**Vineyard harvesting robot**

**Who and why**
- A small special-machine builder makes it to order for research stations and growers who want to try picking table grapes under pergolas.
- It is a wheeled vehicle with a robot arm. It cuts a bunch, keeps hold of it and lays it in a crate on board.

**Picking**
- Bunches with up to 2 kg of fruit, on stalks up to 12 mm thick.
- Stalks hang 1.1 to 1.5 m above the ground, up to 0.8 m to one side of the vehicle's middle. Leaves block some directions of approach.
- Carries one full 400 × 300 mm crate, 250 N.
- On cross slopes up to 5° the deck stands level within 45 s of stopping.
- Tool face to ISO 9409-1-31.5-4-M5, for the stations' own tools.

**Driving**
- 1 m/s; 15 % grades on soft soil; turns round in a 2.0 m headland.
- At most 1.3 m wide and 1.4 m long with the arm turned inward, and 280 kg.
- At least 200 mm under the body when driving.

**Power**
- 48 V batteries; 5 hours at a mean of 800 W.
- Recharged in place within 5 hours.

**Surroundings and safety**
- Dust and light rain. Hanging canes pull at the raised sensors with 200 N; their aim must not shift.
- A person on either side, or with a radio, can stop all motion.

**Making and upkeep**
- Three a year. Price aim: 80,000 euros each.
- The maker is a welding and machining shop with two fitters and no money for moulds or press tools.
- Stations must be able to replace any joint's motor, gear or bearing from open catalogues.

The designer's answer:

## What the rows ask

With crate and fruit the robot may weigh about 277 kg, or 2,717 N: 680 N a wheel. Four cases size it: turning on the spot, standing on a slope, the arm at full stretch, and a 12 mm stalk in the jaw.

## Turning in two metres

| Option | Result |
|---|---|
| Steered front axle | Wheelbase 840 at 35° of lock: the outer wheel runs on a 1.46 m radius. Too wide |
| Four steered wheels | Fits, but adds four steering drives |
| Skid steering | Turns within its own diagonal, 1.71 m at most |

I choose skid steering, with a geared hub motor in each wheel. No shaft crosses beneath the body, which stands 245 mm up.

Scrubbing decides the motor. At a friction of 0.6 the turning moment is 0.6 × 2,717 × 0.42 = 685 N m. Over a 0.956 m track that is 358 N a wheel, or 73 N m at a 205 mm radius. Soft soil adds 14 N m. The motor gives 80 N m continuously and 130 at peak, so turns must be short. A 15 % grade needs only 35 N m.

## A level deck

The arm could correct for tilt, but the crate would still lean. So the wheels level the whole body.

A lift stacked on each damper would be 225 + 282 = 507 mm long. Starting 250 mm above the ground, it would end 137 mm above the deck at 620, and would need a tall tower to hold its top. Instead the lift lies across the nose and pushes a rocker that holds the damper's top.

- **Travel:** the 100 mm stroke swings the rocker about 51° and the wheel about 128 mm. A 5° slope needs 956 × tan 5° = 84 mm. At 3 mm/s the full stroke takes 33 s.
- **Force:** the levers ask 1.6 times the wheel load at the extended end and 1.0 at the other. On two wheels, 1,360 × 1.6 = 2.2 kN, against 3 kN. The screws lock themselves.
- **Spring:** 6 mm wire, 38 mm mean diameter and 9 coils give 27 N/mm. From ride height the wheel can drop 38 mm and rise 25, where a 12 mm spacer in the damper stops it to keep the body off the ground.

The lifts ride at 98 of their 100 mm, so the robot levels by lowering its uphill side.

Equal wishbones, 197 mm long and 152 mm apart, keep the wheel upright. Each bolted nose carries an axle, its lifts and two wheel drivers. Its load, 1,360 N at 183 mm from the frame, puts about 830 N on each lower M8 bolt.

## Reaching past the wheels

A bought arm would save work, but its joints couldn't be repaired from open catalogues. I build one from sealed strain wave reducers, servos and belts. Four axes can place level blades and turn them, but can't also tilt them past a leaf, so it has six.

The links are 290 and 310 mm. With the tool level and the stalk at 1.5 m, the cutter reaches 650 mm from the arm's axis. On the centreline that would miss the 0.8 m target. The arm therefore stands 288 mm to one side and reaches 938 mm.

| Joint | Needs, N m | Rated | Motor × ratio |
|---|---|---|---|
| J1 | acceleration only | 82 | 1.27 × 1.3 × 80 = 132 |
| J2 | 55 | 82 | 132 |
| J3 | 27 | 34 | 0.64 × 80 = 51 |
| J4 | 6.3 | 7 | 0.32 × 1.32 × 50 = 21 |
| J5 | 6.4 | 7 | 0.16 × 1.33 × 50 = 11 |
| J6 | 1, from the fruit | 5 | 0.16 × 50 = 8 |

The needs of J2 to J5 are estimates, to be measured. J4 and J5 have little to spare.

J2, J3 and J5 sit in forks: reducer on one side, ball bearing on a hollow trunnion on the other. Belts put the motors beside the joints and leave the middles free for cables.

## Cutting without dropping

The jaw opens 32°, which is 24 mm at the stalk. A sprung lever grips before the blades cross, and swings 12.9 mm there, enough for a 12 mm stalk. Its spring starts at 42 N. Holding 2 kg between two faces then needs a friction of 20 / 84 = 0.24, which the teeth should give. The gearmotor's 6 N m through 17:45 teeth makes 16 N m, or 360 N at the stalk, less up to 100 N for the lever's spring.

## Made three at a time

| Pieces | Material | Process, and what it asks |
|---|---|---|
| Frame, noses | S235 square tube, 30 × 2 and 25 × 2 | Sawn and welded; panel holes drilled afterwards |
| Body panels | Galvanised sheet, 1.5 mm; the doors painted S235 | Laser cut, flat |
| Wishbones | S235 tube and turned sleeves | Coped, welded, then reamed |
| Rocker plates | Stainless 304, 4 mm | Laser cut, pin holes reamed |
| Base and four arm links | A356 | Sand cast; draft, 5 mm walls, stock on seats |
| Wrist and its head | 6061-T6 | Milled from bar |
| Covers, vents | PA12 | Sintered; no mould |
| Blades | Stainless 420 | Laser cut, hardened, ground |
| Jaw gears | 42CrMo4 | Hobbed |

The price aim decides the covers: moulds can't pay at three sets a year. The upper arm milled from solid would start as a 20 kg block, so I accept casting patterns.

Bought parts include hub motors, lifts, dampers, suspension bushes, arm drives, batteries, controllers, lidar and cameras.

## Leads and current

Two 51.2 V, 40 Ah batteries stand on the floor. Contactors feed the wheel drivers and a 230 V inverter for the arm controller. Motor leads pass through the hollow joints. The tool's leads run outside in a 25 mm conduit, so tools can be changed, but this limits J4 and J6 and holds J5 to 105° upward.

## Building and service

Weld and coat the frames, bolt on the noses, then fit the deck and the mast. Electrics slide in from the sides before the panels close. Suspension and wheels follow, then the arm from its base outward, and the tool. Covers open J2, J3 and J5. The J1 and J4 belts come out only with their drives.

## Check against the brief

| Target | Verdict |
|---|---|
| 2 kg of fruit | To be tested; J4 and J5 are close |
| 12 mm stalk | Fits; cutting force to be tested |
| Stalk height and side reach | Met on level ground: 938 mm at 1.5 m, more at 1.1 m; with the arm uphill on a 5° slope about 790 mm at 1.5 m, just missed with the tool level, so the picking program, still to be written, must tilt it up there: 10° gives about 830 mm; for stalks close to the arm's own axis the vehicle has to stop short |
| Approach round leaves | Six axes; conduit limits to be tested |
| Crate, 250 N | Fits: 310 mm between the crate rail and the mast's head, and 429 mm between the aerials and the camera. With the rail 35 mm further in, a crate above about 160 mm tall would meet the head, and 25 kg on 0.12 m² stands some 200 mm tall even as solid fruit. Still missed: above 210 mm the crate hides the lidar's view to the left and rear. A taller mast has to be worked out, with the arm's path over it and the crate; the load is to be tested |
| Level at 5° in 45 s | Met: needs 84 of about 125 mm below ride height; 33 s at most |
| Tool face | Met: four M5 threads on a 31.5 mm circle, a 20 mm bore and a 5 mm pin hole |
| 1 m/s, 15 % grade | Met: 1.2 m/s, 35 of 80 N m |
| 2.0 m headland | Fits: 1.71 m; on soft soil it takes 87 N m a wheel, above the rated 80, so the time the motor may give that must be got from its maker and set against a turn's length, then tested |
| Width, length | Met: 1,161 of 1,300 mm with wishbones level; 1,250 of 1,400 mm |
| 280 kg | About 250 kg empty; to be weighed |
| 200 mm under the body | Met at ride height: 245 mm. Not shown at full bump: 245 - 25 = 220, less 1,360 N / 80 N/mm = 17 for a tyre under twice its load, leaves 203; the tyre's stiffness is an estimate, to be measured before release, and below 68 N/mm the spacers must be thicker. Without the dampers' spacers the wheel would rise 45 and leave 200 before any squash; they cost a harder ride. The hubs hang at 130 |
| 5 h at 800 W, 48 V | 4,096 Wh / 800 W = 5.1 h when new, with no reserve: losing more than 96 Wh to age or cold misses it. Larger batteries, with their room, weight and charging time, have to be worked out; to be tested |
| Recharge in 5 h | Met with a separate 20 A charger: 80 Ah / 20 A = 4 h |
| Dust, light rain | Slatted vents, drains, arm gaskets; slats don't stop dust, and filters behind them aren't in the model yet; to be tested |
| 200 N on sensors | Mast tube at 20 MPa; on the 2 mm deck sheet alone 60 N m would lean it by roughly half a degree, so its 12 mm foot spans two of the frame's cross rails and is bolted to them, 192 mm apart, for an estimated 0.1° at most; aim is to be tested |
| Stops | A button towards each side, and radio; to be proved with wheels raised |
| Catalogue repair | Met for the six arm joints and for the suspension, whose flanged bushes are stock sizes, 10 × 12 and 8 × 10 mm. Missed at the jaw: its gears and bearing post come from the maker, and must give way to catalogue ones, their fit to be worked out |
| 80,000 euros | Not costed: parts and hours have to be added up before release; sintered covers, sawn tube and sand castings serve it |

One more weak spot: at full droop a tyre passes the body's corner by an estimated 5 mm. Mud there needs a trial; if it packs, longer noses must carry the axles further from the body. And at the motors' 130 N m peak an axle's flats alone would press on a 12 mm seat with about 330 MPa, above the steel's 235. A loosened axle could turn, and its wheel would neither drive nor brake. So each seat is 24 mm deep, which brings the pressure to about 160 MPa, and two M8 set screws clamp the axle in it. That this holds 130 N m without the nut is to be tested, and the axle nuts must be kept tight all the same. The model that follows has neither the taller mast, the larger batteries, the vents' filters nor the jaw's catalogue gears and bearing yet, and all four hold up its release.

design.py (build123d, millimetres) builds the pieces and their assembly, and ends with product, the parts list, where each made piece names the folder of its shop programs. Part 1 of 5:

FILE: design.py
"""Vineyard harvesting robot: a skid-steered base on four levelling suspensions, with a six-axis arm and a cut-and-hold tool."""

import math
from contextlib import contextmanager
from copy import deepcopy
from functools import cache
from types import SimpleNamespace as Sizes

from build123d import *


def ring_of(pcd, count, start=0):
    return [(pcd / 2 * math.cos(a), pcd / 2 * math.sin(a)) for a in (math.radians(start + 360 * k / count) for k in range(count))]


def corners(x, y, at=(0, 0)):
    return [(at[0] + i * x, at[1] + j * y) for i in (-1, 1) for j in (-1, 1)]


def swung(point, angle, at=(0, 0)):
    c, s = math.cos(math.radians(angle)), math.sin(math.radians(angle))
    return (at[0] + point[0] * c - point[1] * s, at[1] + point[0] * s + point[1] * c)


def bearing_to(a, b):
    return math.degrees(math.atan2(b[1] - a[1], b[0] - a[0]))


# Fasteners
PITCH = {3: 0.5, 4: 0.7, 5: 0.8, 6: 1, 8: 1.25, 10: 1.5, 16: 2}
CLEAR = {3: 3.4, 4: 4.5, 5: 5.5, 6: 6.6, 8: 9, 10: 11}
PILOT = 3.3  # for 4.2 tapping screws

# Chassis: x across, y along
TUBE, TUBE_WALL, TUBE_R, CRUSH_TUBE = 30, 2, 3, 14
FRAME_X, FRAME_Y, FRAME_LOW, FRAME_TOP = 388, 237, 245, 618
SKIN, PLATE = 1.5, 2
EDGE_BREAK = 0.3  # on cut edges that a hand meets; large sheets and long rails get it at the bench
POST_X, POST_Y, NOSE_X = FRAME_X - TUBE / 2, FRAME_Y - TUBE / 2, 96
LOW_RAIL_Z, TOP_RAIL_Z, DOOR_BAR_Z = FRAME_LOW + TUBE / 2, FRAME_TOP - TUBE / 2, 421
FLOOR_Z, DECK_Z = FRAME_LOW + TUBE + PLATE, FRAME_TOP + PLATE
POST_L, POST_Z = FRAME_TOP - TUBE - FLOOR_Z, (FRAME_TOP - TUBE + FLOOR_Z) / 2
POST_SCREWS, NOSE_BOLTS = (-85, 85), (-125, 25)  # from a post's middle
END_SCREWS, CENTRE_SCREWS, SIDE_SCREWS, DECK_SCREWS = (136, 297, POST_X), (-98, 98), (-135, -40, 40, 135), (-330, -110, 110, 330)
DOOR_TOP, DOOR_BAR_L, END_PANEL_X, SEAM = 428, 408, 112, 0.5
VENT_AT, VENT_W, VENT_H, VENT_EDGE, FAN_HOLES = (247, 361), 132, 120, 10, 71.5
NOSE_VENT_Z, NOSE_VENT_W, NOSE_VENT_H = 360, 116, 110
CABLE_HOLE_AT, CABLE_HOLE, WHEEL_CABLE_Z, WHEEL_CABLE_HOLE = (189, 558), 48, 312, 18
PANEL_CABLES = {"actuator": (5, (0, -4)), "sensor": (4, (0, -11))}  # diameter, and place in the grommet
LEAD_ARCH_Z = 690  # an actuator's lead arches over the swing of the other corner's rocker
DISPLAY_AT, ROCKER_SWITCH_AT, ISOLATOR_AT, STOP_AT = (51, 514), (164, 558), (-172, 468), (-150, 540)  # y and z on the side panels
HEAD_STOP_AT, CHARGE_AT, STOP_HOLE, SOCKET_HOLE = (322, 560), (312, 470), 22.3, 32.3  # on the head, round the corner from the controls
BUTTONS, METERS = corners(21, 15, (160, 494)), [(-56, 555), (-56, 511)]
DISPLAY_SCREWS, ISOLATOR_SCREWS = corners(53, 48), corners(18, 18)

# Noses and suspension: about the middle of an axle
AXLE_Y, WHEEL_X, TYRE_R, TYRE_W, LUGS, LUG_H = 420, 478, 205, 165, 15, 16
TYRE_SHOULDER = 24  # how far the tread falls to its edge
RIM_D, RIM_W, RIM_LIP, RIM_DISC, STUD_PCD = 203, 144, 230, 15, 100
NOSE_TUBE, NOSE_TUBE_R, NOSE_LOW, NOSE_TOP, NOSE_POST_Y, NOSE_FLANGE = 25, 2.5, 257, 508, 101, 5
NOSE_ROOT, NOSE_END, NOSE_SIDE = AXLE_Y - FRAME_Y - NOSE_FLANGE, -NOSE_POST_Y - NOSE_TUBE / 2, NOSE_X + NOSE_TUBE / 2
NOSE_RAIL_L, NOSE_POST_L, NOSE_MID = NOSE_ROOT - NOSE_END - SKIN, NOSE_TOP - NOSE_LOW - 2 * NOSE_TUBE, (NOSE_TOP + NOSE_LOW) / 2
NOSE_SCREWS, NOSE_LID, NOSE_TONGUE, NOSE_BARS = (-88, 0, 88), NOSE_ROOT - NOSE_END + 2.5, (90, -48), (-NOSE_POST_Y, 2, NOSE_POST_Y + 8)
NOSE_DRAINS, DRAIN_D, FILLER_X = corners(72, 120, (0, 44)), 10, 87
PIVOT_X, PIVOT_Y, PIVOT_Z, PIVOT_RISE = 135, 88, 268, 152
BRACKET_W, BRACKET_H, BRACKET_WALL, BRACKET_L = 50, 40, 4, 30
WISHBONE_L, DROOP, WISHBONE_D, WISHBONE_WALL, LEG_END_Y, BRACE_AT = 197, 26, 25, 2, 12, 58
SLEEVE_D, BUSH_D, BUSH_L, BUSH_FLANGE, PIN_D, SMALL_PIN_D, END_FLOAT = 30, 12, 11, 1, 10, 8, 0.5
UPRIGHT_W, UPRIGHT_T, UPRIGHT_WEB, UPRIGHT_LIP, UPRIGHT_END = 80, 5, 35, 15, 20
AXLE_D, AXLE_FLATS, AXLE_PAD, AXLE_STUD, AXLE_SHOULDER, AXLE_SHORT = 24, 19, 24, 24, 50, 1  # the flats end short of the washer
AXLE_SCREWS = (7, 17)  # set screws that clamp the axle in its pad, from the upright's web
AXLE_WASHER = (40, 17, 6)  # DIN 6340
LUG_T, FORK, LINK_Y, SENSOR_Y = 4, 22, 28, -33
SEAT_T, CAP_T, TAB_H, DAMPER_ALONG = 6, 3, 14, 108
ROCKER_AT, ROD_PIN, DAMPER_PIN, ACTUATOR_AT, ROCKER_BOLTS = (121, 528), (196, 628), (210, 530), (-125, 590), [(200, 597), (196, 560)]
STROKE, EXTENDED = 100, 98
SPRING_WIRE, SPRING_D, SPRING_COILS, SPRING_FREE, SPRING_FITTED, SPRING_SEAT, BUMP, REBOUND = 6, 44, 9, 143, 115, 116, 15, 24
BUFFER_D, BUFFER_L = 24, 38  # takes the last 8 of the bump travel
KNUCKLE = swung((WISHBONE_L, 0), -DROOP, (PIVOT_X, PIVOT_Z))
DAMPER_FOOT = swung((DAMPER_ALONG, WISHBONE_D / 2 + SEAT_T + TAB_H), -DROOP, (PIVOT_X, PIVOT_Z))
DAMPER_L, ACTUATOR_L = math.dist(DAMPER_FOOT, DAMPER_PIN), math.dist(ACTUATOR_AT, ROD_PIN)
INNER_SLEEVE = BRACKET_W - 2 * (BRACKET_WALL + BUSH_FLANGE + END_FLOAT)
OUTER_SLEEVE = UPRIGHT_W - 2 * (UPRIGHT_T + BUSH_FLANGE + END_FLOAT)
LEG_ANGLE, LEG_L = math.degrees(math.atan2(PIVOT_Y - LEG_END_Y, WISHBONE_L)), math.hypot(PIVOT_Y - LEG_END_Y, WISHBONE_L)
BRACE_Y = PIVOT_Y - BRACE_AT * math.tan(math.radians(LEG_ANGLE))
PIN_PLAY, ROCKER_BUSH_D, BUSH_GRIP, BUSH_PLAY = 0.03, 10, 0.1, 0.2  # pressing a bush in takes up half its play
HOOP_SEAT, COPE, LEG_COPE = 1, 7, 4  # the outer sleeve's seat in the hoop; a coped tube is sawn this far from the other's axis
HOOP_COPES = [(0, -PIVOT_Y), (0, PIVOT_Y), (WISHBONE_L, 0)]
HOOP_STRAIGHT = WISHBONE_L - SLEEVE_D / 2 - WISHBONE_D / 2 + HOOP_SEAT - PIVOT_Y
AXLE_UP, AXLE_SEAT = TYRE_R - KNUCKLE[1], KNUCKLE[0] + UPRIGHT_WEB + AXLE_PAD

# On the deck
RAIL, RAIL_FROM, RAIL_TO, RAIL_GAUGE, RAIL_BOLTS, RAIL_LIP = 40, -385, 460, 125, (-NOSE_X, NOSE_X, POST_X), 4.5
CRATE_RAIL_W, CRATE_RAIL_L, CRATE_RAIL_X, CRATE_RAIL_SEAT = 20, 480, (-375, 435), (9.5, 13.5)
CRATE_CELLS, CAP_PEG_D, CAP_PEG_L, CAP_PEG_FLATS = (-10, 10), 4.24, 7, 1.6
MAST_Y, MAST_D, MAST_H, MAST_PLATE, LIDAR_SCREWS, CAMERA_Y = 130, 40, 194, 6, corners(28, 28), 62
MAST_FOOT, MAST_BOLTS = (222, 72, 12), [(-NOSE_X, RAIL_GAUGE), (NOSE_X, RAIL_GAUGE)]  # the foot spans two cross rails
MAST_WALL, MAST_HOLES, RAIL_SEAT = 3, [(10, MAST_H - 22), (4, 8)], (14, 7)  # a hole's diameter and level; the mast's lower one drains it
DECK_CABLE_AT, DECK_CONDUIT_AT = (50, 64), (15, -RAIL_GAUGE / 2)
DECK_CABLES = {"arm": (14, (-4, -7)), "earth": (7, (10, 4)), "lidar": (7, (0, 11)), "camera": (4, (-10, 8))}  # diameter, and place in the grommet
RADIO_Z, AERIAL_X = 595, 55
ARM_X, ARM_Y, ARM_PLATE, ARM_PLATE_L = 288, -RAIL_GAUGE / 2, 15, 240
ARM_PLATE_SCREWS = corners(108, RAIL_GAUGE / 2)
ARM_Z = DECK_Z + RAIL + ARM_PLATE

# Inside the body
BATTERY, BATTERY_X, TIE_RODS, SHELF = (150, 370, 215), (-205, 0), corners(55, 191), (156, 410, 3)
SHELF_Z = FLOOR_Z + BATTERY[2] + SHELF[2]
UNITS = {  # size, middle, and the screws in its base
    "Arm controller": Sizes(size=(134, 392, 300), at=(286, 0), screws=corners(50, 170)),
    "Inverter": Sizes(size=(80, 330, 180), at=(162, 0), screws=corners(28, 140)),
    "Computer": Sizes(size=(130, 130, 60), at=(0, 120), screws=corners(50, 50)),
    "Converter": Sizes(size=(100, 70, 40), at=(24, -145), screws=[(-38, 0), (38, 0)]),
    "Branch fuses": Sizes(size=(46, 70, 36), at=(-52, -145), screws=[(0, -22), (0, 22)]),
    "Fuse block": Sizes(size=(150, 60, 38), at=(0, 140), screws=[(-60, 0), (60, 0)]),
    "Safety relay": Sizes(size=(110, 45, 70), at=(0, -60), screws=[(-40, 0), (40, 0)]),
    "Contactor": Sizes(size=(50, 80, 62), at=(35, 40), screws=[(0, -30), (0, 30)]),
    "Precharge unit": Sizes(size=(100, 46, 40), at=(0, -120), screws=[(-38, 0), (38, 0)]),
    "Inclinometer": Sizes(size=(56, 40, 30), at=(0, -172), screws=[(-20, 0), (20, 0)]),
    "Wheel driver": Sizes(size=(50, 170, 110), at=(38, 15), screws=[(0, -70), (0, 70)]),
}
CABLE_LANE = FRAME_Y - TUBE - 8
EARTH_STUD, ARM_EARTH = (130, -192), (-58, -22)
BOARD, BOARD_Y, BOARD_SCREWS, STANDOFF = (130, 120, 1.6), -25, corners(60, 55), 14
BOARD_MOTORS, BOARD_SENSORS, BOARD_SUPPLY, BOARD_USB = [(22 * k, -52) for k in range(-2, 3)], [(17 * k - 46, 52) for k in range(5)], (44, 52), (-65.5, 14)

# Arm. Its side outlines are hulls of circles (x, z, radius) about the link's own joint.
SHOULDER_Z, UPPER_ARM, ELBOW_OFFSET, FOREARM, WRIST = 362, 290, 20, 310, 75
J2_POSE, J3_POSE, J5_POSE = 3, 87, -5
CAST_WALL, RIM, COVER_WALL, COVER_FOOT, JOINT_GAP = 5, 7, 2.5, 4, 2.5
FOOT, FOOT_T, FOOT_SCREWS, FOOT_SPOT, BASE_R, BASE_H, BASE_DRAFT, BASE_MOUTH, BASE_CORED = 190, 12, corners(83, 83), 16, 55, 192, 3, 165, 138
FOOT_PINS, FOOT_PIN, FOOT_PIN_DEPTH, FOOT_SLOT = corners(68, 85)[::3], 6, 8, 7
SEAL_D, SEAL_W, SEAL_LAND, SEAL_LAND_BORE = 140, 12, 11, 120  # the turntable's skirt runs in the seal
J1_STOP_X, J1_STOP_RIB, J1_LUG_W, J1_LUG_END = 101, 22, 18, 108
BOX_X, BOX_Y, BOX_Z, BOX_H, BOX_PLATE, BOX_BLEND = -165, 66, 32, 132, 3, 20
BOX_SCREWS, ARM_PLUG_AT, GLAND_AT, AIR_PORTS = corners(56, 54, (0, BOX_H / 2)), (5, 40), (5, 106), [(38, 40), (38, 75)]
TURNTABLE_Z, TURNTABLE_D, TURNTABLE_T, COLUMN_SCREWS, COLUMN_PILOT = BASE_H + 2, 186, 10, corners(81, 20), 84
J1_PLATE_T, J1_SCREWS = 12, [swung((76, 0), a) for a in (-120, -60, 0, 60, 120)]
COLUMN_LOW = TURNTABLE_Z + TURNTABLE_T - SHOULDER_Z
COLUMN_SEAT, COLUMN_SPOT = COLUMN_LOW + 11, 18  # open pockets for the screws, as wide as the long drill that reaches them
CHEEK, HUB_Y, HUB_R, ELBOW_Y, WRIST_Y, WRIST_CHEEK = 80, 38, 50, 46, 31, 50
# to clear the flanges of catalogue reducers
COLUMN_SIDE = [(0, 0, 66), (-40, -127, 26), (18, -127, 26)]
UPPER_SIDE = [(0, UPPER_ARM, 56), (-35, 133, 27), (14, 138, 27)]
FOREARM_SIDE = [(0, 0, 40), (-128, 15, 30), (-128, -15, 30)]
COLUMN_COVER_SCREWS = [swung((62.5, 0), a) for a in (30, 150)] + [swung((22.5, 0), 200, COLUMN_SIDE[1]), swung((22.5, 0), -30, COLUMN_SIDE[2])]
UPPER_COVER_SCREWS = [swung((52.5, 0), a, (0, UPPER_ARM)) for a in (30, 150)] + [swung((23.5, 0), 200, UPPER_SIDE[1]), swung((23.5, 0), -45, UPPER_SIDE[2])]
FOREARM_COVER_SCREWS = [swung((36.5, 0), a) for a in (60, -60)] + [(-128, 41.5), (-128, -41.5)]
BIG_DOME = [(0, 0), (10, 2), (19, 6), (25.5, 12.5), (28.5, 22)]  # height, and how far the outline draws in
SMALL_DOME = [(0, 0), (8, 1), (13.5, 3.5), (17, 8.5), (19, 17)]
COLUMN_GAP = [(-130, 90), (-130, -103), (-48, -73), (3, -73), (130, -180), (130, 90)]
UPPER_GAP = [(x, UPPER_ARM + z) for x, z in [(-110, 90), (-110, -138), (-44, -106), (10, -106), (110, -279), (110, 90)]]
ELBOW_R, ELBOW_UP, ELBOW_DOWN, J4_SEAT, J4_PLATE_T, FORK_FLOOR, SKIRT_D = 45, 7, -17, 135, 10, -64, 98
J4_SCREWS = [(31, 31), (-31, 31), (33, -38), (-33, -38)]
ELBOW_ROWS = [(-58, 27, -8), (-52, 15, -6), (-39, 5.5, -1), (-16, 0.8, 5), (16, 0, 8), (70, 0, 6), (J4_SEAT - J4_PLATE_T + 4, 0, -0.5)]  # x, how far the section draws in, and its hump
WRIST_BACK, WRIST_FRONT, WRIST_ROOM, WRIST_R, J6_BULKHEAD, FLANGE_T = -28, 30, 43, 8, 34, 10
TRUNNIONS = {"Trunnion": Sizes(bore=60, outer=78, width=10, spigot=80, flange=96, pcd=88, screw=4, wall=12, hollow=50),
             "Wrist trunnion": Sizes(bore=30, outer=42, width=7, spigot=44, flange=62, pcd=53, screw=3, wall=8, hollow=22)}
TRUNNION_FLANGE, BEARING_GRIP, JOURNAL_PLAY = 4, 0.02, 0.02  # the outer ring turns with the link and is pressed; the trunnion slides
PILOT_H, PILOT_DEPTH, PIN_GRIP, PIN_LENGTHS = 2, 2.3, 0.02, {3: 8, 4: 12}  # each link sits on its reducer's pilot and dowel
GAUGE_PIN, GAUGE_DEPTH, J4_GAUGE = 4, 3.5, (3, 1.5)  # for mastering
GASKET_T, GASKET_ROOM, GASKET_LIP = 1.5, 1, 1
REDUCERS = {  # strain wave units
    "25": Sizes(od=115, ft=9, pcd=102, n=12, m=4, body=90, depth=27.5, out=21, low=-33.5, bore=29, shaft=35, out_d=76, out_pcd=57, out_n=12, out_m=4, in_d=42, in_pcd=35.5, ratio=80,
                pilot=45, pin=4, grams=(1428, 420, 200), name="sealed strain wave reducer, high-torque hollow unit 25, 80 to 1, 82 N m, bore 29"),
    "20": Sizes(od=95, ft=8, pcd=84, n=12, m=3, body=74, depth=25.5, out=19, low=-31.5, bore=21, shaft=26, out_d=62, out_pcd=46, out_n=8, out_m=4, in_d=34, in_pcd=27.5, ratio=80,
                pilot=36, pin=4, grams=(938, 276, 120), name="sealed strain wave reducer, hollow unit 20, 80 to 1, 34 N m, bore 21"),
    "14": Sizes(od=74, ft=7, pcd=64, n=8, m=3, body=54, depth=26, out=19, low=-32.5, bore=14, shaft=18, out_d=45, out_pcd=34, out_n=8, out_m=3, in_d=27, in_pcd=20.5, ratio=50,
                pilot=25, pin=3, grams=(483, 142, 74), name="sealed strain wave reducer, high-torque hollow unit 14, 50 to 1, 7 N m, bore 14"),
    "short": Sizes(od=64, ft=5, pcd=56, n=8, m=3, body=48, depth=8, out=13, low=-13, bore=8, shaft=14, out_d=40, out_pcd=31, out_n=12, out_m=3, in_d=20, in_pcd=13.5, ratio=50,
                   pilot=20, pin=3, grams=(190, 90, 25), name="sealed strain wave reducer, high-torque short unit 14, 50 to 1, 7 N m"),
}
SERVOS = {  # with holding brake and absolute encoder
    "400 W": Sizes(side=60, corner=78, length=114, pcd=70, m=5, pilot=50, shaft=14, out=30, key=5, socket=95, grams=1400, torque=1.27),
    "200 W": Sizes(side=60, corner=78, length=97, pcd=70, m=5, pilot=50, shaft=14, out=30, key=5, socket=84, grams=1100, torque=0.64),
    "100 W": Sizes(side=40, corner=53, length=101, pcd=46, m=4, pilot=30, shaft=8, out=22, key=3, socket=28, grams=600, torque=0.32),
    "50 W": Sizes(side=40, corner=53, length=82, pcd=46, m=4, pilot=30, shaft=8, out=22, key=3, socket=28, grams=480, torque=0.16),
}
MOTOR_PLATE_T, BELT_SLIDE, SET_SCREWS = 4, 1.5, {14: (4, 8), 8: (3, 5)}  # a set screw for each size of shaft
KEY_ROOF = {5: 0.3, 3: 0.2}  # room over a key of this width: hubs have DIN 6885 keyways, JS9 wide, so only the flanks bear
SIDE_EARS = [(42, 14), (42, -14), (-21, 42)]
SIDE_PLATE = (58.5, 4.5)  # side and corner of J2's and J3's motor plate: it ends at its screws' heads, so that it can slide in the cheek's pocket
BELTS = {  # teeth of both pulleys and the belt; the bearing to the motor; its face, from the reducer's seat toward the input; where its socket looks
    "J1": Sizes(reducer="25", servo="400 W", pitch=3, width=9, web=6, big=52, small=40, teeth=84, way=180, face=57, points=-1, turn=0, ears=[(2, 42), (2, -42)]),
    "J2": Sizes(reducer="25", servo="400 W", pitch=3, width=9, web=6, big=52, small=40, teeth=122, way=257, face=11, points=1, turn=0, ears=SIDE_EARS),
    "J3": Sizes(reducer="20", servo="200 W", pitch=3, width=9, web=6, big=44, small=44, teeth=140, way=262, face=9, points=1, turn=-90, ears=SIDE_EARS),
    "J4": Sizes(reducer="14", servo="100 W", pitch=2, width=6, web=4, big=50, small=38, teeth=74, way=270, face=49, points=-1, turn=-90, ears=[(32, 30), (-32, 30)]),
    "J5": Sizes(reducer="short", servo="50 W", pitch=2, width=6, web=4, big=48, small=36, teeth=137, way=180, face=-3, points=1, turn=180, ears=[(-30, 14), (-30, -14)]),
}
for belt in BELTS.values():
    belt.r1, belt.r2 = (teeth * belt.pitch / (2 * math.pi) for teeth in (belt.big, belt.small))
    free = belt.pitch * (belt.teeth - (belt.big + belt.small) / 2)
    belt.centres = (free + math.sqrt(free ** 2 - 8 * (belt.r1 - belt.r2) ** 2)) / 4
    belt.motor = swung((belt.centres, 0), belt.way)
    belt.screws = [swung(ear, 0, belt.motor) for ear in belt.ears]
    belt.lean = math.degrees(math.asin((belt.r1 - belt.r2) / belt.centres))
    belt.level = belt.web - REDUCERS[belt.reducer].low - 0.3 - belt.width / 2
    belt.land = 0.127 * belt.pitch  # from the pitch line to the pulley's rim
FORKS = {  # belt-driven forks: the hub's half width, the cheek's, its outline, the joint's place in it, and the bearing to the gauge pin
    "J2": Sizes(hub=HUB_Y, cheek=CHEEK, side=COLUMN_SIDE, at=(0, 0), trunnion="Trunnion", screws=COLUMN_COVER_SCREWS, dome=BIG_DOME, zero=90),
    "J3": Sizes(hub=ELBOW_Y, cheek=CHEEK, side=UPPER_SIDE, at=(0, UPPER_ARM), trunnion="Trunnion", screws=UPPER_COVER_SCREWS, dome=BIG_DOME, zero=0),
    "J5": Sizes(hub=WRIST_Y, cheek=WRIST_CHEEK, side=FOREARM_SIDE, at=(0, 0), trunnion="Wrist trunnion", screws=FOREARM_COVER_SCREWS, dome=SMALL_DOME, zero=0),
}
for joint, fork in FORKS.items():
    fork.belt, fork.gear, fork.stub = BELTS[joint], REDUCERS[BELTS[joint].reducer], TRUNNIONS[fork.trunnion]
    fork.origin = fork.hub + fork.gear.out
    fork.seat, fork.stub_seat, fork.bulkhead = fork.origin - fork.gear.ft, fork.hub + fork.stub.wall, fork.origin + fork.belt.face
    fork.pocket = 2 * (fork.side[0][2] - RIM) - 1
    fork.gauge = swung((fork.side[0][2] - RIM / 2, 0), fork.zero)
STOCK, HUB_WALL, BULKHEAD = 2, 8, 8
CABLE_SLEEVES, SLEEVE_WALL, SLEEVE_HEAD, SLEEVE_COLLAR = {"J1": (26, 66), "J4": (13, 58)}, 1, 8, 1.5
J1_SEAT = TURNTABLE_Z - REDUCERS["25"].out
J4_OUT = J4_SEAT + REDUCERS["14"].out - FOREARM
J6_SEAT = WRIST - FLANGE_T - REDUCERS["short"].out
FLANGE_D, FLANGE_PCD, FLANGE_BORE, FLANGE_DEPTH, FLANGE_PIN = 40, 31.5, 20, 6, 5  # ISO 9409-1-31.5-4-M5
ADAPTER_PILOT_PLAY, ADAPTER_BOSS_PLAY = 0.1, 0.15  # d9 and c11: each leaves room for the dowel beside it
FLANGE_SCREWS, FLANGE_DOWEL = [swung((REDUCERS["short"].out_pcd / 2, 0), a) for a in (75, 105, 165, 195, 255, 285)], 4.5

# Tool, about the flange's face
ADAPTER_D, ADAPTER_T, ADAPTER_BOSS, TOOL_T, TOOL_BEND, TOOL_DECK, TOOL_END = 50, 10, 16, 5, 7.5, 29, 172
MODULE, PINION_TEETH, WHEEL_TEETH, GEAR_W, BACKLASH, WHEEL_HUB = 1.25, 17, 45, 8, 0.12, (18, 3.8)
GEARMOTOR_X, GEARMOTOR_PCD, GEARMOTOR_SHAFT, GEARMOTOR_KEY, GEAR_Z = 57, 32, 8, 2, TOOL_DECK + 1
JAW_X = GEARMOTOR_X + MODULE * (PINION_TEETH + WHEEL_TEETH) / 2
JAW_OPEN, JAW_POST_D, JAW_POST_FLANGE, JAW_FLOAT, JAW_STUD = 32, 10, 24, 0.2, 55
JAW_WASHER, DISC_FITTED = (22, 6.6, 2), 0.6  # DIN 440; at this height the disc spring presses 280 N
DISC_SPRING_OD, DISC_SPRING_ID, DISC_SPRING_T, DISC_SPRING_L0, DISC_SPRING_H0 = 12.5, 6.2, 0.5, 0.85, 0.35  # DIN 2093 B, drawn unloaded
# Along the jaw from its pivot: the throat's stop, the stalk, the end of the edges, the noses and their tips
THROAT, STALK_AT, EDGE_END, NOSE_AT, FLARE_AT, FINGER_TIP = 37, 44, 62, 68, 76, 118
BLADE_T, BLADE_BEVEL, BLADE_EDGE, BLADE_HEEL, BLADE_RAMP = 1.5, 25, -1, 14, 5
PAD_T, GRIP_FROM, GRIP_TEETH, GRIP_PITCH, GRIP_DEPTH, GRIP_GAP = 6, 35, 9, 3, 1, 0.2
LEVER_T, LEVER_EYE, LEVER_BACK, LEVER_TAIL, LEVER_SWING = 5, 19, 9, (21, 4), 17  # it gives way until the edges have crossed in a stalk of 15
GRIP_WIRE, GRIP_SPRING_D, GRIP_COILS, GRIP_FREE, GRIP_FITTED = 1.4, 10, 14, 48, 38.5  # 42 N at first touch, 60 N on a stalk of 4, 100 N on one of 15
LEVER_Z = GEAR_Z + GEAR_W + WHEEL_HUB[1]
BLADE_Z = LEVER_Z + LEVER_T + JAW_FLOAT + JAW_WASHER[2]
MOVING_FINGER_T, FIXED_FINGER_T, THROAT_T = BLADE_Z + BLADE_T - GEAR_Z - GEAR_W, BLADE_Z - PAD_T - TOOL_DECK, GEAR_Z + GEAR_W - TOOL_DECK - 0.5
BLADE_SCREWS, JAW_SCREWS, ANVIL_SCREWS = [(29, 22), (52, 29)], [(-13, 14), (10, 19.5)], [(41, -22), (65, -19)]
HOOD_SCREWS, TOOL_CAMERA_AT, CAMERA_LEAD_X = [(GEARMOTOR_X - 27, y) for y in (-15, 15)], (52, 48), 26

# The conduit's clips: each is held by one screw, which stands beside its ring
CONDUIT_D, TIE_STAND, TIE_RING, TIE_FOOT = 25, 19, 10, 3
COVER_TIES, TOOL_TIE_AT, BASE_TIE_AT = {"J2": (-8, -72), "J3": (4, 225)}, (120, -41), (28, 79)
BASE_LEAN = BASE_DRAFT / (BASE_H + 2 * STOCK)
BASE_TIE = Plane(origin=(BASE_TIE_AT[0], 2 - FOOT / 2 + BASE_LEAN * (BASE_TIE_AT[1] + STOCK), BASE_TIE_AT[1]), x_dir=(0, BASE_LEAN, 1), z_dir=(0, -1, BASE_LEAN))
FOREARM_TIE = Plane(Pos(-90, -38, 45.39) * Rot(6.1, 2.2, 0) * Rot(0, 0, -90))

# Spare threads for a user's clips: two in the column's back, and one in a rear corner of the base
COLUMN_SPARES = [Plane(origin=(-69.6, y, -108), z_dir=(-1, 0, 0)) for y in (-20, 20)]
BASE_SPARE = Plane(origin=(-79, -70, 173), z_dir=(-0.8, -0.6, 0))
SPARE_THREAD, TIE_THREAD = 5, 7

# Materials and paints
STEEL, GALVANISED, STAINLESS, ACETAL = "mild steel S235", "galvanised steel DX51D", "stainless steel 304", "acetal (POM)"
ALUMINIUM, SHEET_ALUMINIUM, PROFILE, CASTING = "aluminium 6061-T6", "aluminium 5052-H32", "aluminium 6063-T6", "aluminium A356"
WHITE, BLUE, ORANGE, BLACK = "#ecebe8 paint", "#0f4fb0 paint", "#f47a22 paint", "#17171a paint"

UP = (Align.CENTER, Align.CENTER, Align.MIN)
CENTRE = ((0, 0),)
BOTH_FACES, BOTH_ENDS = ((0, 0, -1), (0, 0, 1)), ((-1, 0, 0), (1, 0, 0))
SIDE = Plane.XZ  # the arm's side view; its normal points to the belts


def rod(d, z0, z1, spots=CENTRE, plane=Plane.XY, mode=Mode.ADD):
    with Locations(*[plane.location * Pos(x, y, min(z0, z1)) for x, y in spots]):
        Cylinder(d / 2, abs(z1 - z0), align=UP, mode=mode)


def bore(d, z0, z1, spots=CENTRE, plane=Plane.XY):
    rod(d, z0, z1, spots, plane, Mode.SUBTRACT)


def tap(m, z, depth, spots, plane=Plane.XY):
    """Blind threads from the face at z, drilled three pitches deeper."""
    bore(m, z, z + depth, spots, plane)
    bore(m - PITCH[m], z, z + depth + math.copysign(3 * PITCH[m], depth), spots, plane)


def drilled(d, depth, plane):
    """A blind hole with a twist drill's point, into the face whose normal is the plane's."""
    revolve(plane * section([(0, 1), (d / 2, 1), (d / 2, -depth), (0, -depth - 0.3 * d)]), Axis(plane.origin, plane.z_dir), mode=Mode.SUBTRACT)


def drill_and_tap(m, depth, plane):
    bore(m, -depth, 1, plane=plane)
    drilled(m - PITCH[m], depth + 3 * PITCH[m], plane)


def lead_in(d, z, way, plane=Plane.XY, size=0.5):
    """The chamfer at the mouth of a bore that runs from z along way."""
    revolve(plane * section([(0, z), (d / 2 + size, z), (d / 2, z + way * size), (0, z + way * size)]), Axis(plane.origin, plane.z_dir), mode=Mode.SUBTRACT)


def slab(face, z0, z1, plane=Plane.XY, mode=Mode.ADD):
    return extrude(plane.offset(z0) * face, amount=z1 - z0, dir=plane.z_dir, mode=mode)


def block(x0, x1, y0, y1, z0, z1, mode=Mode.ADD):
    with Locations(((x0 + x1) / 2, (y0 + y1) / 2, (z0 + z1) / 2)):
        Box(abs(x1 - x0), abs(y1 - y0), abs(z1 - z0), mode=mode)


def outline(points):
    area = sum(a[0] * b[1] - b[0] * a[1] for a, b in zip(points, [*points[1:], points[0]]))
    return Face(Wire.make_polygon(points if area > 0 else points[::-1]))


def section(points):
    """Half a turned piece, as radius and height."""
    return Plane.XZ * outline(points)


def hull(circles, inset=0):
    """The outline round circles (x, y, radius) that are listed anticlockwise."""
    circles = [(x, y, r - inset) for x, y, r in circles]
    pairs = list(zip(circles, circles[1:] + circles[:1]))
    normals = [bearing_to(a, b) - math.degrees(math.acos((a[2] - b[2]) / math.dist(a[:2], b[:2]))) for a, b in pairs]
    edges = []
    for (a, b), n, m in zip(pairs, normals, normals[1:] + normals[:1]):
        edges.append(Edge.make_line(swung((a[2], 0), n, a), swung((b[2], 0), n, b)))
        edges.append(Edge.make_three_point_arc(*(swung((b[2], 0), n + (m - n) % 360 * f, b) for f in (0, 0.5, 1))))
    return Face(Wire(edges))


def rounded(w, h, r, at=(0, 0)):
    x, y = w / 2 - r, h / 2 - r
    return hull([(at[0] + i * x, at[1] + j * y, r) for i, j in ((1, 1), (-1, 1), (-1, -1), (1, -1))])


def disc(d, at=(0, 0)):
    return Pos(*at) * Face(Wire.make_circle(d / 2))


def hexagon(flats):
    return outline(ring_of(flats / math.cos(math.pi / 6), 6))


def square_tube(side, r, length):
    with BuildPart() as tube:
        with BuildSketch():
            RectangleRounded(side, side, r)
            RectangleRounded(side - 2 * TUBE_WALL, side - 2 * TUBE_WALL, r - TUBE_WALL, mode=Mode.SUBTRACT)
        extrude(amount=length / 2, both=True)
    return tube.part


def rims(part, *ways):
    """The outer edges of the part's furthest face each way."""
    return [edge for way in ways for edge in part.faces().sort_by(Axis((0, 0, 0), way))[-1].outer_wire().edges()]


def sleeve(d, hole, length):
    with BuildPart() as part:
        rod(d, 0, length)
        bore(hole, 0, length)
    return part.part


# Fasteners

HEADS = {3: (5.5, 2.5), 4: (7, 3), 5: (8.5, 4), 6: (10, 5), 8: (13, 6)}  # head and key
BUTTON_HEADS = {3: (5.7, 1.65, 2)}  # ISO 7380: head, its height, key
NUTS = {4: (7, 3.2, 5), 5: (8, 4.7, 6.2), 6: (10, 5.2, 7), 8: (13, 6.8, 9.2), 10: (16, 8.4, 11.4), 16: (24, 10.5, 16)}  # flats, metal, over the insert
THICK_WASHER = (17, 6.4, 3)  # DIN 7349, M6
SHOULDERS = {8: (6, 11, 13, 5.5, 4), 10: (8, 13, 16, 7, 5)}  # ISO 7379: thread, its length, head, its height, key


def make_cap_screw(m, length):
    head, key = HEADS[m]
    with BuildPart() as screw:
        revolve(section([(0, -length), (0.4 * m, -length), (m / 2, 0.1 * m - length), (m / 2, 0), (head / 2, 0), (head / 2, 0.9 * m), (head / 2 - 0.1 * m, m), (0, m)]), Axis.Z)
        slab(hexagon(key), 0.45 * m, m, mode=Mode.SUBTRACT)
    return screw.part


def make_button_screw(m, length):
    head, high, key = BUTTON_HEADS[m]
    with BuildPart() as screw:
        with BuildSketch(Plane.XZ):
            with BuildLine():
                dome = RadiusArc((0.65 * key, high), (head / 2, 0.15 * high), m)
                Polyline(dome @ 1, (head / 2, 0), (m / 2, 0), (m / 2, 0.1 * m - length), (0.4 * m, -length), (0, -length), (0, high), dome @ 0)
            make_face()
        revolve(axis=Axis.Z)
        slab(hexagon(key), 0.35 * high, high, mode=Mode.SUBTRACT)
    return screw.part


def make_set_screw(m, length):
    with BuildPart() as screw:
        revolve(section([(0, -length), (0.38 * m, -length), (m / 2, 0.12 * m - length), (m / 2, 0), (0, 0)]), Axis.Z)
        slab(hexagon(m / 2), -0.39 * length, 0, mode=Mode.SUBTRACT)
    return screw.part


def make_tapping_screw():
    with BuildPart() as screw:
        revolve(section([(0, -13), (0.4, -13), (2.1, -9.6), (2.1, 0), (4, 0), (4, 1.8), (2.6, 3), (0, 3)]), Axis.Z)
        block(-2, 2, -0.5, 0.5, 1.2, 3, Mode.SUBTRACT)
        block(-0.5, 0.5, -2, 2, 1.2, 3, Mode.SUBTRACT)
    return screw.part


def make_lock_nut(m):
    flats, metal, high = NUTS[m]
    with BuildPart() as nut:
        slab(hexagon(flats), 0, metal)
        rod(0.94 * flats, metal, high)
        bore(m, 0, high)
    return nut.part


def make_thin_nut(m, flats, high):
    with BuildPart() as nut:
        slab(hexagon(flats), 0, high)
        bore(m, 0, high)
    return nut.part


def make_shoulder_screw(d, length):
    m, thread, head, high, key = SHOULDERS[d]
    with BuildPart() as screw:
        revolve(section([(0, -length - thread), (m / 2, -length - thread), (m / 2, -length), (d / 2 - 0.3, -length), (d / 2, 0.3 - length), (d / 2, 0), (head / 2, 0), (head / 2, high - 0.6), (head / 2 - 0.6, high), (0, high)]), Axis.Z)
        slab(hexagon(key), 0.4 * high, high, mode=Mode.SUBTRACT)
    return screw.part


def make_pin(d, length):
    with BuildPart() as pin:
        rod(d, 0, length)
        chamfer(pin.edges().filter_by(GeomType.CIRCLE), 0.4)
    return pin.part


def make_diamond_pin(d, length):
    """Its lower end is relieved to two sliding lands: it clocks a piece, and leaves the centring to the pilot."""
    land, waist, slide = d / 8, 0.3 * d, 0.02
    diamond = outline([(-land, -d / 2), (land, -d / 2), (waist, 0), (land, d / 2), (-land, d / 2), (-waist, 0)]) & disc(d - slide)
    with BuildPart() as pin:
        add(make_pin(d, length))
        slab(disc(2 * d) - diamond, 0, d + 1, mode=Mode.SUBTRACT)
    return pin.part


def make_slot_nut(m):
    with BuildPart() as nut:
        slab(outline([(-6.75, 0), (-6.75, -4), (-4.35, -6.4), (4.35, -6.4), (6.75, -4), (6.75, 0), (3.9, 0), (3.9, 1.2), (-3.9, 1.2), (-3.9, 0)]), -8, 14, Plane.YZ)
        bore(m, -7, 2)
    return nut.part


# Chassis. Tubes lie along their own z, with the outer face toward -y.

FACE_X = Plane(origin=(0, 0, 0), x_dir=(0, 1, 0), z_dir=(1, 0, 0))


def make_long_rail():
    with BuildPart() as rail:
        add(square_tube(TUBE, TUBE_R, 2 * FRAME_X))
        bore(PILOT, TUBE / 2 - 3, TUBE / 2, [(0, z) for z in (*END_SCREWS, *(-z for z in END_SCREWS), *CENTRE_SCREWS)], SIDE)
        bore(PILOT, TUBE / 2 - 3, TUBE / 2, [(0, z) for z in DECK_SCREWS], FACE_X)  # underneath, these drain the tube
    return rail.part


def make_cross_rail():
    with BuildPart() as rail:
        add(square_tube(TUBE, TUBE_R, 2 * (FRAME_Y - TUBE)))
        bore(PILOT, TUBE / 2 - 3, TUBE / 2, [(0, z) for z in SIDE_SCREWS], SIDE)
        for z in (-RAIL_GAUGE, 0, RAIL_GAUGE):
            bore(CRUSH_TUBE, -TUBE / 2, TUBE / 2, [(0, z)], FACE_X)
            for side in (-1, 1):
                lead_in(CRUSH_TUBE, side * TUBE / 2, -side, FACE_X.shift_origin((0, 0, z)), EDGE_BREAK)
    return rail.part


def make_door_bar():  # backs the seam over a door and comes off with it, so that nothing bars the side when both its panels are off
    with BuildPart() as bar:
        add(square_tube(TUBE, TUBE_R, DOOR_BAR_L))
        bore(PILOT, TUBE / 2 - 3, TUBE / 2, [(0, z) for z in SIDE_SCREWS[::3]], SIDE)
    return bar.part


def make_corner_post():
    with BuildPart() as post:
        add(square_tube(TUBE, TUBE_R, POST_L))
        for face in (SIDE, FACE_X):
            bore(PILOT, TUBE / 2 - 3, TUBE / 2, [(0, z) for z in POST_SCREWS], face)
    return post.part


def make_middle_post():
    with BuildPart() as post:
        add(square_tube(TUBE, TUBE_R, POST_L))
        bore(CRUSH_TUBE, -TUBE / 2, TUBE / 2, [(0, z) for z in NOSE_BOLTS], SIDE)
    return post.part


def make_crush_tube(hole=CLEAR[8]):  # keeps a bolt from squeezing the frame's tube; tapped, it holds the mast's foot
    with BuildPart() as tube:
        rod(CRUSH_TUBE, -TUBE / 2, TUBE / 2)
        chamfer(tube.edges().filter_by(GeomType.CIRCLE), 1.5)  # for the weld, which is dressed flush
        bore(hole, -TUBE / 2, TUBE / 2)
    return tube.part


def unit_screws(name, at=None):
    return [swung(spot, 0, at or UNITS[name].at) for spot in UNITS[name].screws]


def make_floor():
    with BuildPart() as floor:
        with BuildSketch():
            Rectangle(2 * FRAME_X, 2 * FRAME_Y)
            with Locations(*unit_screws("Arm controller"), *unit_screws("Inverter")):
                Circle(CLEAR[6] / 2, mode=Mode.SUBTRACT)
            with Locations(*[(x + u, v) for x in BATTERY_X for u, v in TIE_RODS]):
                Circle(CLEAR[6] / 2, mode=Mode.SUBTRACT)
            with Locations(EARTH_STUD):
                Circle(CLEAR[5] / 2, mode=Mode.SUBTRACT)
        extrude(amount=PLATE)
    return floor.part


def make_deck():
    with BuildPart() as deck:
        with BuildSketch():
            RectangleRounded(2 * (FRAME_X + SKIN), 2 * (FRAME_Y + SKIN), 2)
            with Locations(*[(x, y) for x in DECK_SCREWS for y in (-POST_Y, POST_Y)]):
                Circle(CLEAR[4] / 2, mode=Mode.SUBTRACT)
            with Locations(*[(x, y) for x in RAIL_BOLTS for y in (-RAIL_GAUGE, 0)]):
                Circle(CLEAR[8] / 2, mode=Mode.SUBTRACT)
            with Locations(*MAST_BOLTS):
                Circle(CLEAR[8] / 2, mode=Mode.SUBTRACT)
            with Locations(DECK_CABLE_AT, DECK_CONDUIT_AT):
                Circle(CABLE_HOLE / 2, mode=Mode.SUBTRACT)
        extrude(amount=PLATE)
        chamfer(rims(deck, *BOTH_FACES), EDGE_BREAK)
    return deck.part


UPPER_PANEL_SCREWS = [(y, TOP_RAIL_Z) for y in SIDE_SCREWS] + [(y, POST_Z + POST_SCREWS[1]) for y in (-POST_Y, POST_Y)]
DOOR_SCREWS = [(y, LOW_RAIL_Z) for y in SIDE_SCREWS[::3]] + [(y, POST_Z + POST_SCREWS[0]) for y in (-POST_Y, POST_Y)]
DOOR_BAR_SCREWS = [(y, DOOR_BAR_Z) for y in SIDE_SCREWS[::3]]
END_PANEL_SCREWS = [(x, z) for x in END_SCREWS for z in (LOW_RAIL_Z, TOP_RAIL_Z)] + [(POST_X, POST_Z + z) for z in POST_SCREWS]
VENT_SCREWS = corners(VENT_W / 2 - VENT_EDGE, VENT_H / 2 - VENT_EDGE)
NOSE_VENT_SCREWS = corners(NOSE_VENT_W / 2 - VENT_EDGE, NOSE_VENT_H / 2 - VENT_EDGE)
RADIO_SCREWS = [(x, RADIO_Z - 25) for x in (-45, 45)]


def side_sheet(low, high, screws):
    with BuildSketch() as sheet:
        with Locations((0, (low + high) / 2)):
            RectangleRounded(2 * FRAME_Y, high - low, 1.5)
        with Locations(*screws):
            Circle(CLEAR[4] / 2, mode=Mode.SUBTRACT)
    return sheet.sketch


def make_control_panel():
    with BuildPart() as panel:
        extrude(side_sheet(DOOR_TOP + SEAM, FRAME_TOP, UPPER_PANEL_SCREWS), amount=SKIN)
        slab(rounded(96, 86, 2, DISPLAY_AT), 0, SKIN, mode=Mode.SUBTRACT)
        bore(CLEAR[3], 0, SKIN, [swung(spot, 0, DISPLAY_AT) for spot in DISPLAY_SCREWS])
        bore(16.3, 0, SKIN, BUTTONS)
        for y, z in METERS:
            block(y - 22.7, y + 22.7, z - 13.2, z + 13.2, 0, SKIN, Mode.SUBTRACT)
        y, z = ROCKER_SWITCH_AT
        block(y - 13.7, y + 13.7, z - 11.2, z + 11.2, 0, SKIN, Mode.SUBTRACT)
        bore(30, 0, SKIN, [ISOLATOR_AT])
        bore(CLEAR[4], 0, SKIN, [swung(spot, 0, ISOLATOR_AT) for spot in ISOLATOR_SCREWS])
        chamfer(rims(panel, *BOTH_FACES), EDGE_BREAK)
    return panel.part


def make_stop_panel():
    with BuildPart() as panel:
        extrude(side_sheet(DOOR_TOP + SEAM, FRAME_TOP, UPPER_PANEL_SCREWS), amount=SKIN)
        bore(STOP_HOLE, 0, SKIN, [STOP_AT])
        chamfer(rims(panel, *BOTH_FACES), EDGE_BREAK)
    return panel.part


def make_door():
    with BuildPart() as door:
        extrude(side_sheet(FRAME_LOW, DOOR_TOP, DOOR_SCREWS + DOOR_BAR_SCREWS), amount=SKIN)
        chamfer(rims(door, *BOTH_FACES), EDGE_BREAK)
    return door.part


def make_end_panel():
    with BuildPart() as panel:
        with BuildSketch():
            with Locations(((END_PANEL_X + FRAME_X + SKIN) / 2, (FRAME_LOW + FRAME_TOP) / 2)):
                RectangleRounded(FRAME_X + SKIN - END_PANEL_X, FRAME_TOP - FRAME_LOW, 1.5)
            with Locations(*END_PANEL_SCREWS, *[swung(spot, 0, VENT_AT) for spot in VENT_SCREWS + corners(FAN_HOLES / 2, FAN_HOLES / 2)]):
                Circle(CLEAR[4] / 2, mode=Mode.SUBTRACT)
            with Locations(VENT_AT):
                Circle(38, mode=Mode.SUBTRACT)
            with Locations(CABLE_HOLE_AT):
                Circle(CABLE_HOLE / 2, mode=Mode.SUBTRACT)
        extrude(amount=SKIN)
        chamfer(rims(panel, *BOTH_FACES), EDGE_BREAK)
    return panel.part


def make_charging_panel():  # an end panel with the operator's stop button and the charging socket
    with BuildPart() as panel:
        add(make_end_panel())
        bore(STOP_HOLE, 0, SKIN, [HEAD_STOP_AT])
        bore(SOCKET_HOLE, 0, SKIN, [CHARGE_AT])
    return panel.part


def make_centre_panel():
    with BuildPart() as panel:
        with BuildSketch():
            with Locations((0, (NOSE_TOP + SEAM + FRAME_TOP) / 2)):
                RectangleRounded(2 * (END_PANEL_X - SEAM), FRAME_TOP - NOSE_TOP - SEAM, 1.5)
            with Locations(*[(x, TOP_RAIL_Z) for x in CENTRE_SCREWS], *RADIO_SCREWS):
                Circle(CLEAR[4] / 2, mode=Mode.SUBTRACT)
            with Locations((0, RADIO_SCREWS[0][1] - 10)):
                Circle(8, mode=Mode.SUBTRACT)
        extrude(amount=SKIN)
        chamfer(rims(panel, *BOTH_FACES), EDGE_BREAK)
    return panel.part

def make_vent(wide, high, slats):
    """A louvre plate; its slats shed the rain."""
    inner_w, inner_h = wide - 3.4 * VENT_EDGE, high - 2.4 * VENT_EDGE
    with BuildPart() as vent:
        slab(rounded(wide, high, 4), 0, 6)
        chamfer(vent.edges().group_by(Axis.Z)[-1], 2)
        slab(rounded(inner_w, inner_h, 2), 0, 6, mode=Mode.SUBTRACT)
        for k in range(slats):
            y = inner_h * ((k + 1) / slats - 0.5)
            slab(outline([(y + 1.5, 0), (y + 1.5, 4), (y - 6, 12), (y - 7.5, 10.5), (y - 0.7, 3), (y - 0.7, 0)]), -inner_w / 2 - 3, inner_w / 2 + 3, Plane.YZ)
        bore(CLEAR[4], 0, 6, corners(wide / 2 - VENT_EDGE, high / 2 - VENT_EDGE))
        if wide == VENT_W:
            bore(9, 0, 4.5, corners(FAN_HOLES / 2, FAN_HOLES / 2))  # room for the fan's screws
    return vent.part


def make_grommet(hole, sheet, cables=()):
    """A closed membrane, pierced for each cable: its diameter and place."""
    with BuildPart() as grommet:
        r = hole / 2
        revolve(section([(0, 0), (r - 3, 0), (r - 3, -sheet - 2), (r + 2, -sheet - 2), (r + 2, -sheet), (r, -sheet), (r, 0), (r + 5, 0), (r + 4, 2), (0, 2)]), Axis.Z)
        for d, spot in cables:
            bore(d + 0.4, 0, 2, [spot])
    return grommet.part


def make_shelf(units):
    with BuildPart() as shelf:
        with BuildSketch():
            RectangleRounded(*SHELF[:2], 6)
            with Locations(*TIE_RODS):
                Circle(CLEAR[6] / 2, mode=Mode.SUBTRACT)
            with Locations(*shelf_screws(units)):
                Circle(CLEAR[4] / 2, mode=Mode.SUBTRACT)
            if "Computer" in units:
                with Locations(*[(x, BOARD_Y + y) for x, y in BOARD_SCREWS]):
                    Circle(CLEAR[3] / 2, mode=Mode.SUBTRACT)
        extrude(amount=SHELF[2])
    return shelf.part


def shelf_screws(units):
    twin = unit_screws("Contactor", (-UNITS["Contactor"].at[0], UNITS["Contactor"].at[1])) if "Contactor" in units else []
    return [spot for name in units for spot in unit_screws(name)] + twin


# Nose


def make_nose_rail():
    with BuildPart() as rail:
        add(square_tube(NOSE_TUBE, NOSE_TUBE_R, NOSE_RAIL_L))
    return rail.part


def make_nose_bar():
    with BuildPart() as bar:
        add(square_tube(NOSE_TUBE, NOSE_TUBE_R, 2 * NOSE_X - NOSE_TUBE))
        bore(PILOT, NOSE_TUBE / 2 - 3, NOSE_TUBE / 2, plane=SIDE)
    return bar.part


def make_nose_post():
    with BuildPart() as post:
        add(square_tube(NOSE_TUBE, NOSE_TUBE_R, NOSE_POST_L))
        bore(PILOT, NOSE_TUBE / 2 - 3, NOSE_TUBE / 2, [(0, z) for z in NOSE_SCREWS], SIDE)
    return post.part


def make_nose_flange():
    with BuildPart() as flange:
        with BuildSketch():
            with Locations((0, NOSE_MID)):
                RectangleRounded(2 * (END_PANEL_X - SEAM), NOSE_TOP - NOSE_LOW, 3)
                RectangleRounded(130, 170, 15, mode=Mode.SUBTRACT)
            with Locations(*[(x, POST_Z + z) for x in (-NOSE_X, NOSE_X) for z in NOSE_BOLTS]):
                Circle(CLEAR[8] / 2, mode=Mode.SUBTRACT)
        extrude(amount=NOSE_FLANGE)
    return flange.part


DRIVER_SCREWS = [(side * x, y) for side in (-1, 1) for x, y in unit_screws("Wheel driver")]
NOSE_FLOOR_Z = NOSE_LOW + NOSE_TUBE / 2


def make_nose_floor():
    with BuildPart() as floor:
        block(NOSE_TUBE / 2 - NOSE_X, NOSE_X - NOSE_TUBE / 2, NOSE_END + NOSE_TUBE, NOSE_ROOT, -PLATE, 0)
        bore(CLEAR[4], -PLATE, 0, DRIVER_SCREWS)
        bore(DRAIN_D, -PLATE, 0, NOSE_DRAINS)
    return floor.part


def make_nose_side():
    with BuildPart() as side:
        with BuildSketch():
            Rectangle(2 * NOSE_POST_Y - NOSE_TUBE, NOSE_POST_L)
            with Locations((0, WHEEL_CABLE_Z - NOSE_MID)):
                Circle(WHEEL_CABLE_HOLE / 2, mode=Mode.SUBTRACT)
        extrude(amount=SKIN / 2, both=True)
    return side.part


def make_nose_filler():  # closes the side between the inner post and the flange
    with BuildPart() as filler:
        block(NOSE_POST_Y + NOSE_TUBE / 2, NOSE_ROOT, -NOSE_POST_L / 2, NOSE_POST_L / 2, -SKIN / 2, SKIN / 2)
    return filler.part


NOSE_LID_SCREWS = [(0, y) for y in NOSE_BARS[1:]]
NOSE_COVER_SCREWS = [(x, NOSE_MID + z) for x in (-NOSE_X, NOSE_X) for z in NOSE_SCREWS] + [(0, NOSE_TOP - NOSE_TUBE / 2), (0, NOSE_LOW + NOSE_TUBE / 2)]


def angle_section(a, b, t, r):
    """An L whose inside corner is the origin: a along +x, b along -y."""
    with BuildSketch() as bent:
        Polygon((-t, t), (-t, -b), (0, -b), (0, 0), (a, 0), (a, t), align=None)
        fillet(bent.vertices().sort_by_distance((0, 0, 0))[0], r)
        fillet(bent.vertices().sort_by_distance((-t, t, 0))[0], r + t)
    return bent.sketch


def folded_nose_cover():
    with BuildPart() as cover:
        slab(Pos(NOSE_END, NOSE_TOP) * angle_section(NOSE_LID, NOSE_TOP - NOSE_LOW, SKIN, SKIN), -NOSE_SIDE, NOSE_SIDE, Plane.YZ)
        front = SIDE.offset(-NOSE_END)
        bore(CLEAR[4], 0, SKIN, NOSE_COVER_SCREWS + [(x, NOSE_VENT_Z + z) for x, z in NOSE_VENT_SCREWS], front)
        slab(rounded(78, 82, 4, (0, NOSE_VENT_Z)), 0, SKIN, front, Mode.SUBTRACT)
        bore(CLEAR[4], NOSE_TOP, NOSE_TOP + SKIN, NOSE_LID_SCREWS)
        half, root = NOSE_TONGUE
        for side in (-1, 1):  # the top narrows to a tongue, which laps both rails and slides out between the towers
            slab(rounded(2 * NOSE_TUBE, NOSE_LID, 4, (side * (half + NOSE_TUBE), root + NOSE_LID / 2)), NOSE_TOP, NOSE_TOP + SKIN, mode=Mode.SUBTRACT)
    return cover.part


def make_nose_cover():
    with BuildPart() as cover:
        add(folded_nose_cover())
        sides = cover.faces().filter_by(GeomType.PLANE).sort_by(SortBy.AREA)[-4:] + cover.faces().filter_by(GeomType.CYLINDER).sort_by(SortBy.AREA)[-2:]
        edges = [edge for face in sides for edge in face.outer_wire().edges()]
        chamfer([edge for edge in edges if edges.count(edge) == 1], EDGE_BREAK)
    return cover.part


def make_pivot_bracket():
    with BuildPart() as bracket:
        block(-BRACKET_W / 2, BRACKET_W / 2, 0, BRACKET_H, -BRACKET_L / 2, BRACKET_L / 2)
        block(BRACKET_WALL - BRACKET_W / 2, BRACKET_W / 2 - BRACKET_WALL, BRACKET_WALL, BRACKET_H, -BRACKET_L / 2, BRACKET_L / 2, Mode.SUBTRACT)
        bore(PIN_D + PIN_PLAY, -BRACKET_W / 2, BRACKET_W / 2, [(PIVOT_X - NOSE_SIDE, 0)], FACE_X)
    return bracket.part


ROCKER_POST = (25, 19, 50, 13)  # across, along, below and above the pin


def make_rocker_post():
    wide, thick, below, above = ROCKER_POST
    with BuildPart() as post:
        block(-wide / 2, wide / 2, -thick / 2, thick / 2, -below, above)
        bore(ROCKER_BUSH_D, -thick / 2, thick / 2, plane=SIDE)
    return post.part


def make_tower_plate():
    x, z = ACTUATOR_AT
    with BuildPart() as plate:
        with BuildSketch():
            Polygon((x - 12, z), (x - 12, NOSE_TOP - NOSE_TUBE), (-NOSE_SIDE, NOSE_TOP - NOSE_TUBE), (-NOSE_SIDE, NOSE_TOP), (-NOSE_TONGUE[0] - 1, NOSE_TOP), (x + 12, z - 28), (x + 12, z), align=None)
            with Locations(ACTUATOR_AT):
                Circle(12)
                Circle((SMALL_PIN_D + PIN_PLAY) / 2, mode=Mode.SUBTRACT)
        extrude(amount=LUG_T)
    return plate.part


# Suspension


def make_pivot_sleeve(length):
    with BuildPart() as part:
        r, hole, end = SLEEVE_D / 2, BUSH_D / 2, length / 2
        revolve(section([(hole + 0.5, -end), (r - 0.5, -end), (r, 0.5 - end), (r, end - 0.5), (r - 0.5, end), (hole + 0.5, end), (hole, end - 0.5), (hole, 0.5 - end)]), Axis.Z)
    return part.part


def make_flanged_bush(pin, d, deep, flange):
    with BuildPart() as bush:
        r, hole = (d + BUSH_GRIP) / 2, (pin + BUSH_PLAY) / 2
        revolve(section([(hole, -deep), (r - 0.5, -deep), (r, 0.5 - deep), (r, 0), (flange / 2, 0), (flange / 2, BUSH_FLANGE), (hole + 0.4, BUSH_FLANGE), (hole, BUSH_FLANGE - 0.4)]), Axis.Z)
    return bush.part


def wishbone_tube(x0, x1):
    with BuildPart() as tube:
        rod(WISHBONE_D, x0, x1, plane=Plane.YZ)
        bore(WISHBONE_D - 2 * WISHBONE_WALL, x0, x1, plane=Plane.YZ)
    return tube.part


def cope_plane(at, angle):
    return Plane(Pos(*at) * Rot(0, 0, angle) * Rot(90, 0, 0))


def cope(d, at, angle):
    """The seat for a round piece that crosses at this angle to y."""
    bore(d, -40, 40, plane=cope_plane(at, angle))


def make_hoop():
    with BuildPart() as hoop:
        with BuildLine() as path:
            leg = Line((COPE, -PIVOT_Y), (HOOP_STRAIGHT, -PIVOT_Y))
            bend = JernArc(leg @ 1, leg % 1, PIVOT_Y, 180)
            Line(bend @ 1, (COPE, PIVOT_Y))
        with BuildSketch(Plane(origin=leg @ 0, z_dir=leg % 0)):
            Circle(WISHBONE_D / 2)
            Circle(WISHBONE_D / 2 - WISHBONE_WALL, mode=Mode.SUBTRACT)
        sweep(path=path.line)
        for at in HOOP_COPES:
            cope(SLEEVE_D, at, 0)
    return hoop.part


def make_wishbone_leg():
    with BuildPart() as leg:
        add(wishbone_tube(LEG_COPE, LEG_L - LEG_COPE))
        for x in (0, LEG_L):
            cope(SLEEVE_D, (x, 0), -LEG_ANGLE)
    return leg.part


def make_wishbone_brace():
    with BuildPart() as brace:
        add(wishbone_tube(COPE - BRACE_Y, BRACE_Y - COPE))
        for side in (-1, 1):
            cope(WISHBONE_D, (side * BRACE_Y, 0), -side * LEG_ANGLE)
    return brace.part


def make_seat_plate():
    half = lambda x: PIVOT_Y - x * math.tan(math.radians(LEG_ANGLE)) + 6
    with BuildPart() as plate:
        with BuildSketch() as plan:
            Polygon(*[(x, side * half(x)) for x, side in ((DAMPER_ALONG - 20, -1), (DAMPER_ALONG + 20, -1), (DAMPER_ALONG + 20, 1), (DAMPER_ALONG - 20, 1))], align=None)
            fillet(plan.vertices(), 3)
        extrude(amount=SEAT_T)
    return plate.part


def make_damper_tab():
    with BuildPart() as tab:
        with BuildSketch():
            Polygon((-17, -TAB_H), (17, -TAB_H), (12, 0), (-12, 0), align=None)
            Circle(12)
            Circle((SMALL_PIN_D + PIN_PLAY) / 2, mode=Mode.SUBTRACT)
        extrude(amount=LUG_T)
    return tab.part


def axle_section(play):
    return disc(AXLE_D + play) & outline([(-AXLE_D, -AXLE_FLATS / 2 - play / 2), (AXLE_D, -AXLE_FLATS / 2 - play / 2), (AXLE_D, AXLE_FLATS / 2 + play / 2), (-AXLE_D, AXLE_FLATS / 2 + play / 2)])


def make_upright():
    half, t = UPRIGHT_W / 2, UPRIGHT_T
    with BuildPart() as upright:
        with BuildSketch(Plane.XY.offset(-UPRIGHT_END)) as channel:
            Polygon((-UPRIGHT_LIP, -half), (UPRIGHT_WEB, -half), (UPRIGHT_WEB, half), (-UPRIGHT_LIP, half), (-UPRIGHT_LIP, half - t), (UPRIGHT_WEB - t, half - t), (UPRIGHT_WEB - t, t - half), (-UPRIGHT_LIP, t - half), align=None)
            fillet(channel.vertices().group_by(Axis.X)[-2], t)
            fillet(channel.vertices().group_by(Axis.X)[-1], 2 * t)
        extrude(amount=PIVOT_RISE + 2 * UPRIGHT_END)
        fillet([e for e in upright.edges().filter_by(Axis.Y) if abs(e.center().X + UPRIGHT_LIP) < 0.01], UPRIGHT_LIP)
        bore(PIN_D + PIN_PLAY, -half, half, [(0, 0), (0, PIVOT_RISE)], SIDE)
        bore(AXLE_WASHER[0] + 2, UPRIGHT_WEB - t, UPRIGHT_WEB, [(0, AXLE_UP)], Plane.YZ)  # the washer seats on the pad
    return upright.part


def make_upright_cap():
    with BuildPart() as cap:
        slab(rounded(UPRIGHT_WEB - 2, UPRIGHT_W - 4, 8, (UPRIGHT_WEB / 2 - 1, 0)), 0, CAP_T)
    return cap.part


def make_axle_pad():
    with BuildPart() as pad:
        slab(rounded(56, 70, 6), 0, AXLE_PAD)
        slab(axle_section(0.2), 0, AXLE_PAD, mode=Mode.SUBTRACT)
        bore(8, -35, 0, [(0, z) for z in AXLE_SCREWS], SIDE)
    return pad.part


def make_rocker_plate():
    with BuildPart() as plate:
        slab(hull([(*ROCKER_AT, 13), (*DAMPER_PIN, 14), (*ROD_PIN, 13)]), 0, LUG_T)
        bore(220, 0, LUG_T, [(76, 654)])  # the hollow edge
        bore(SMALL_PIN_D + PIN_PLAY, 0, LUG_T, [ROCKER_AT, DAMPER_PIN, ROD_PIN])
        bore(CLEAR[6], 0, LUG_T, ROCKER_BOLTS)
    return plate.part


def make_rocker_spacer():
    return sleeve(12, CLEAR[6], FORK)
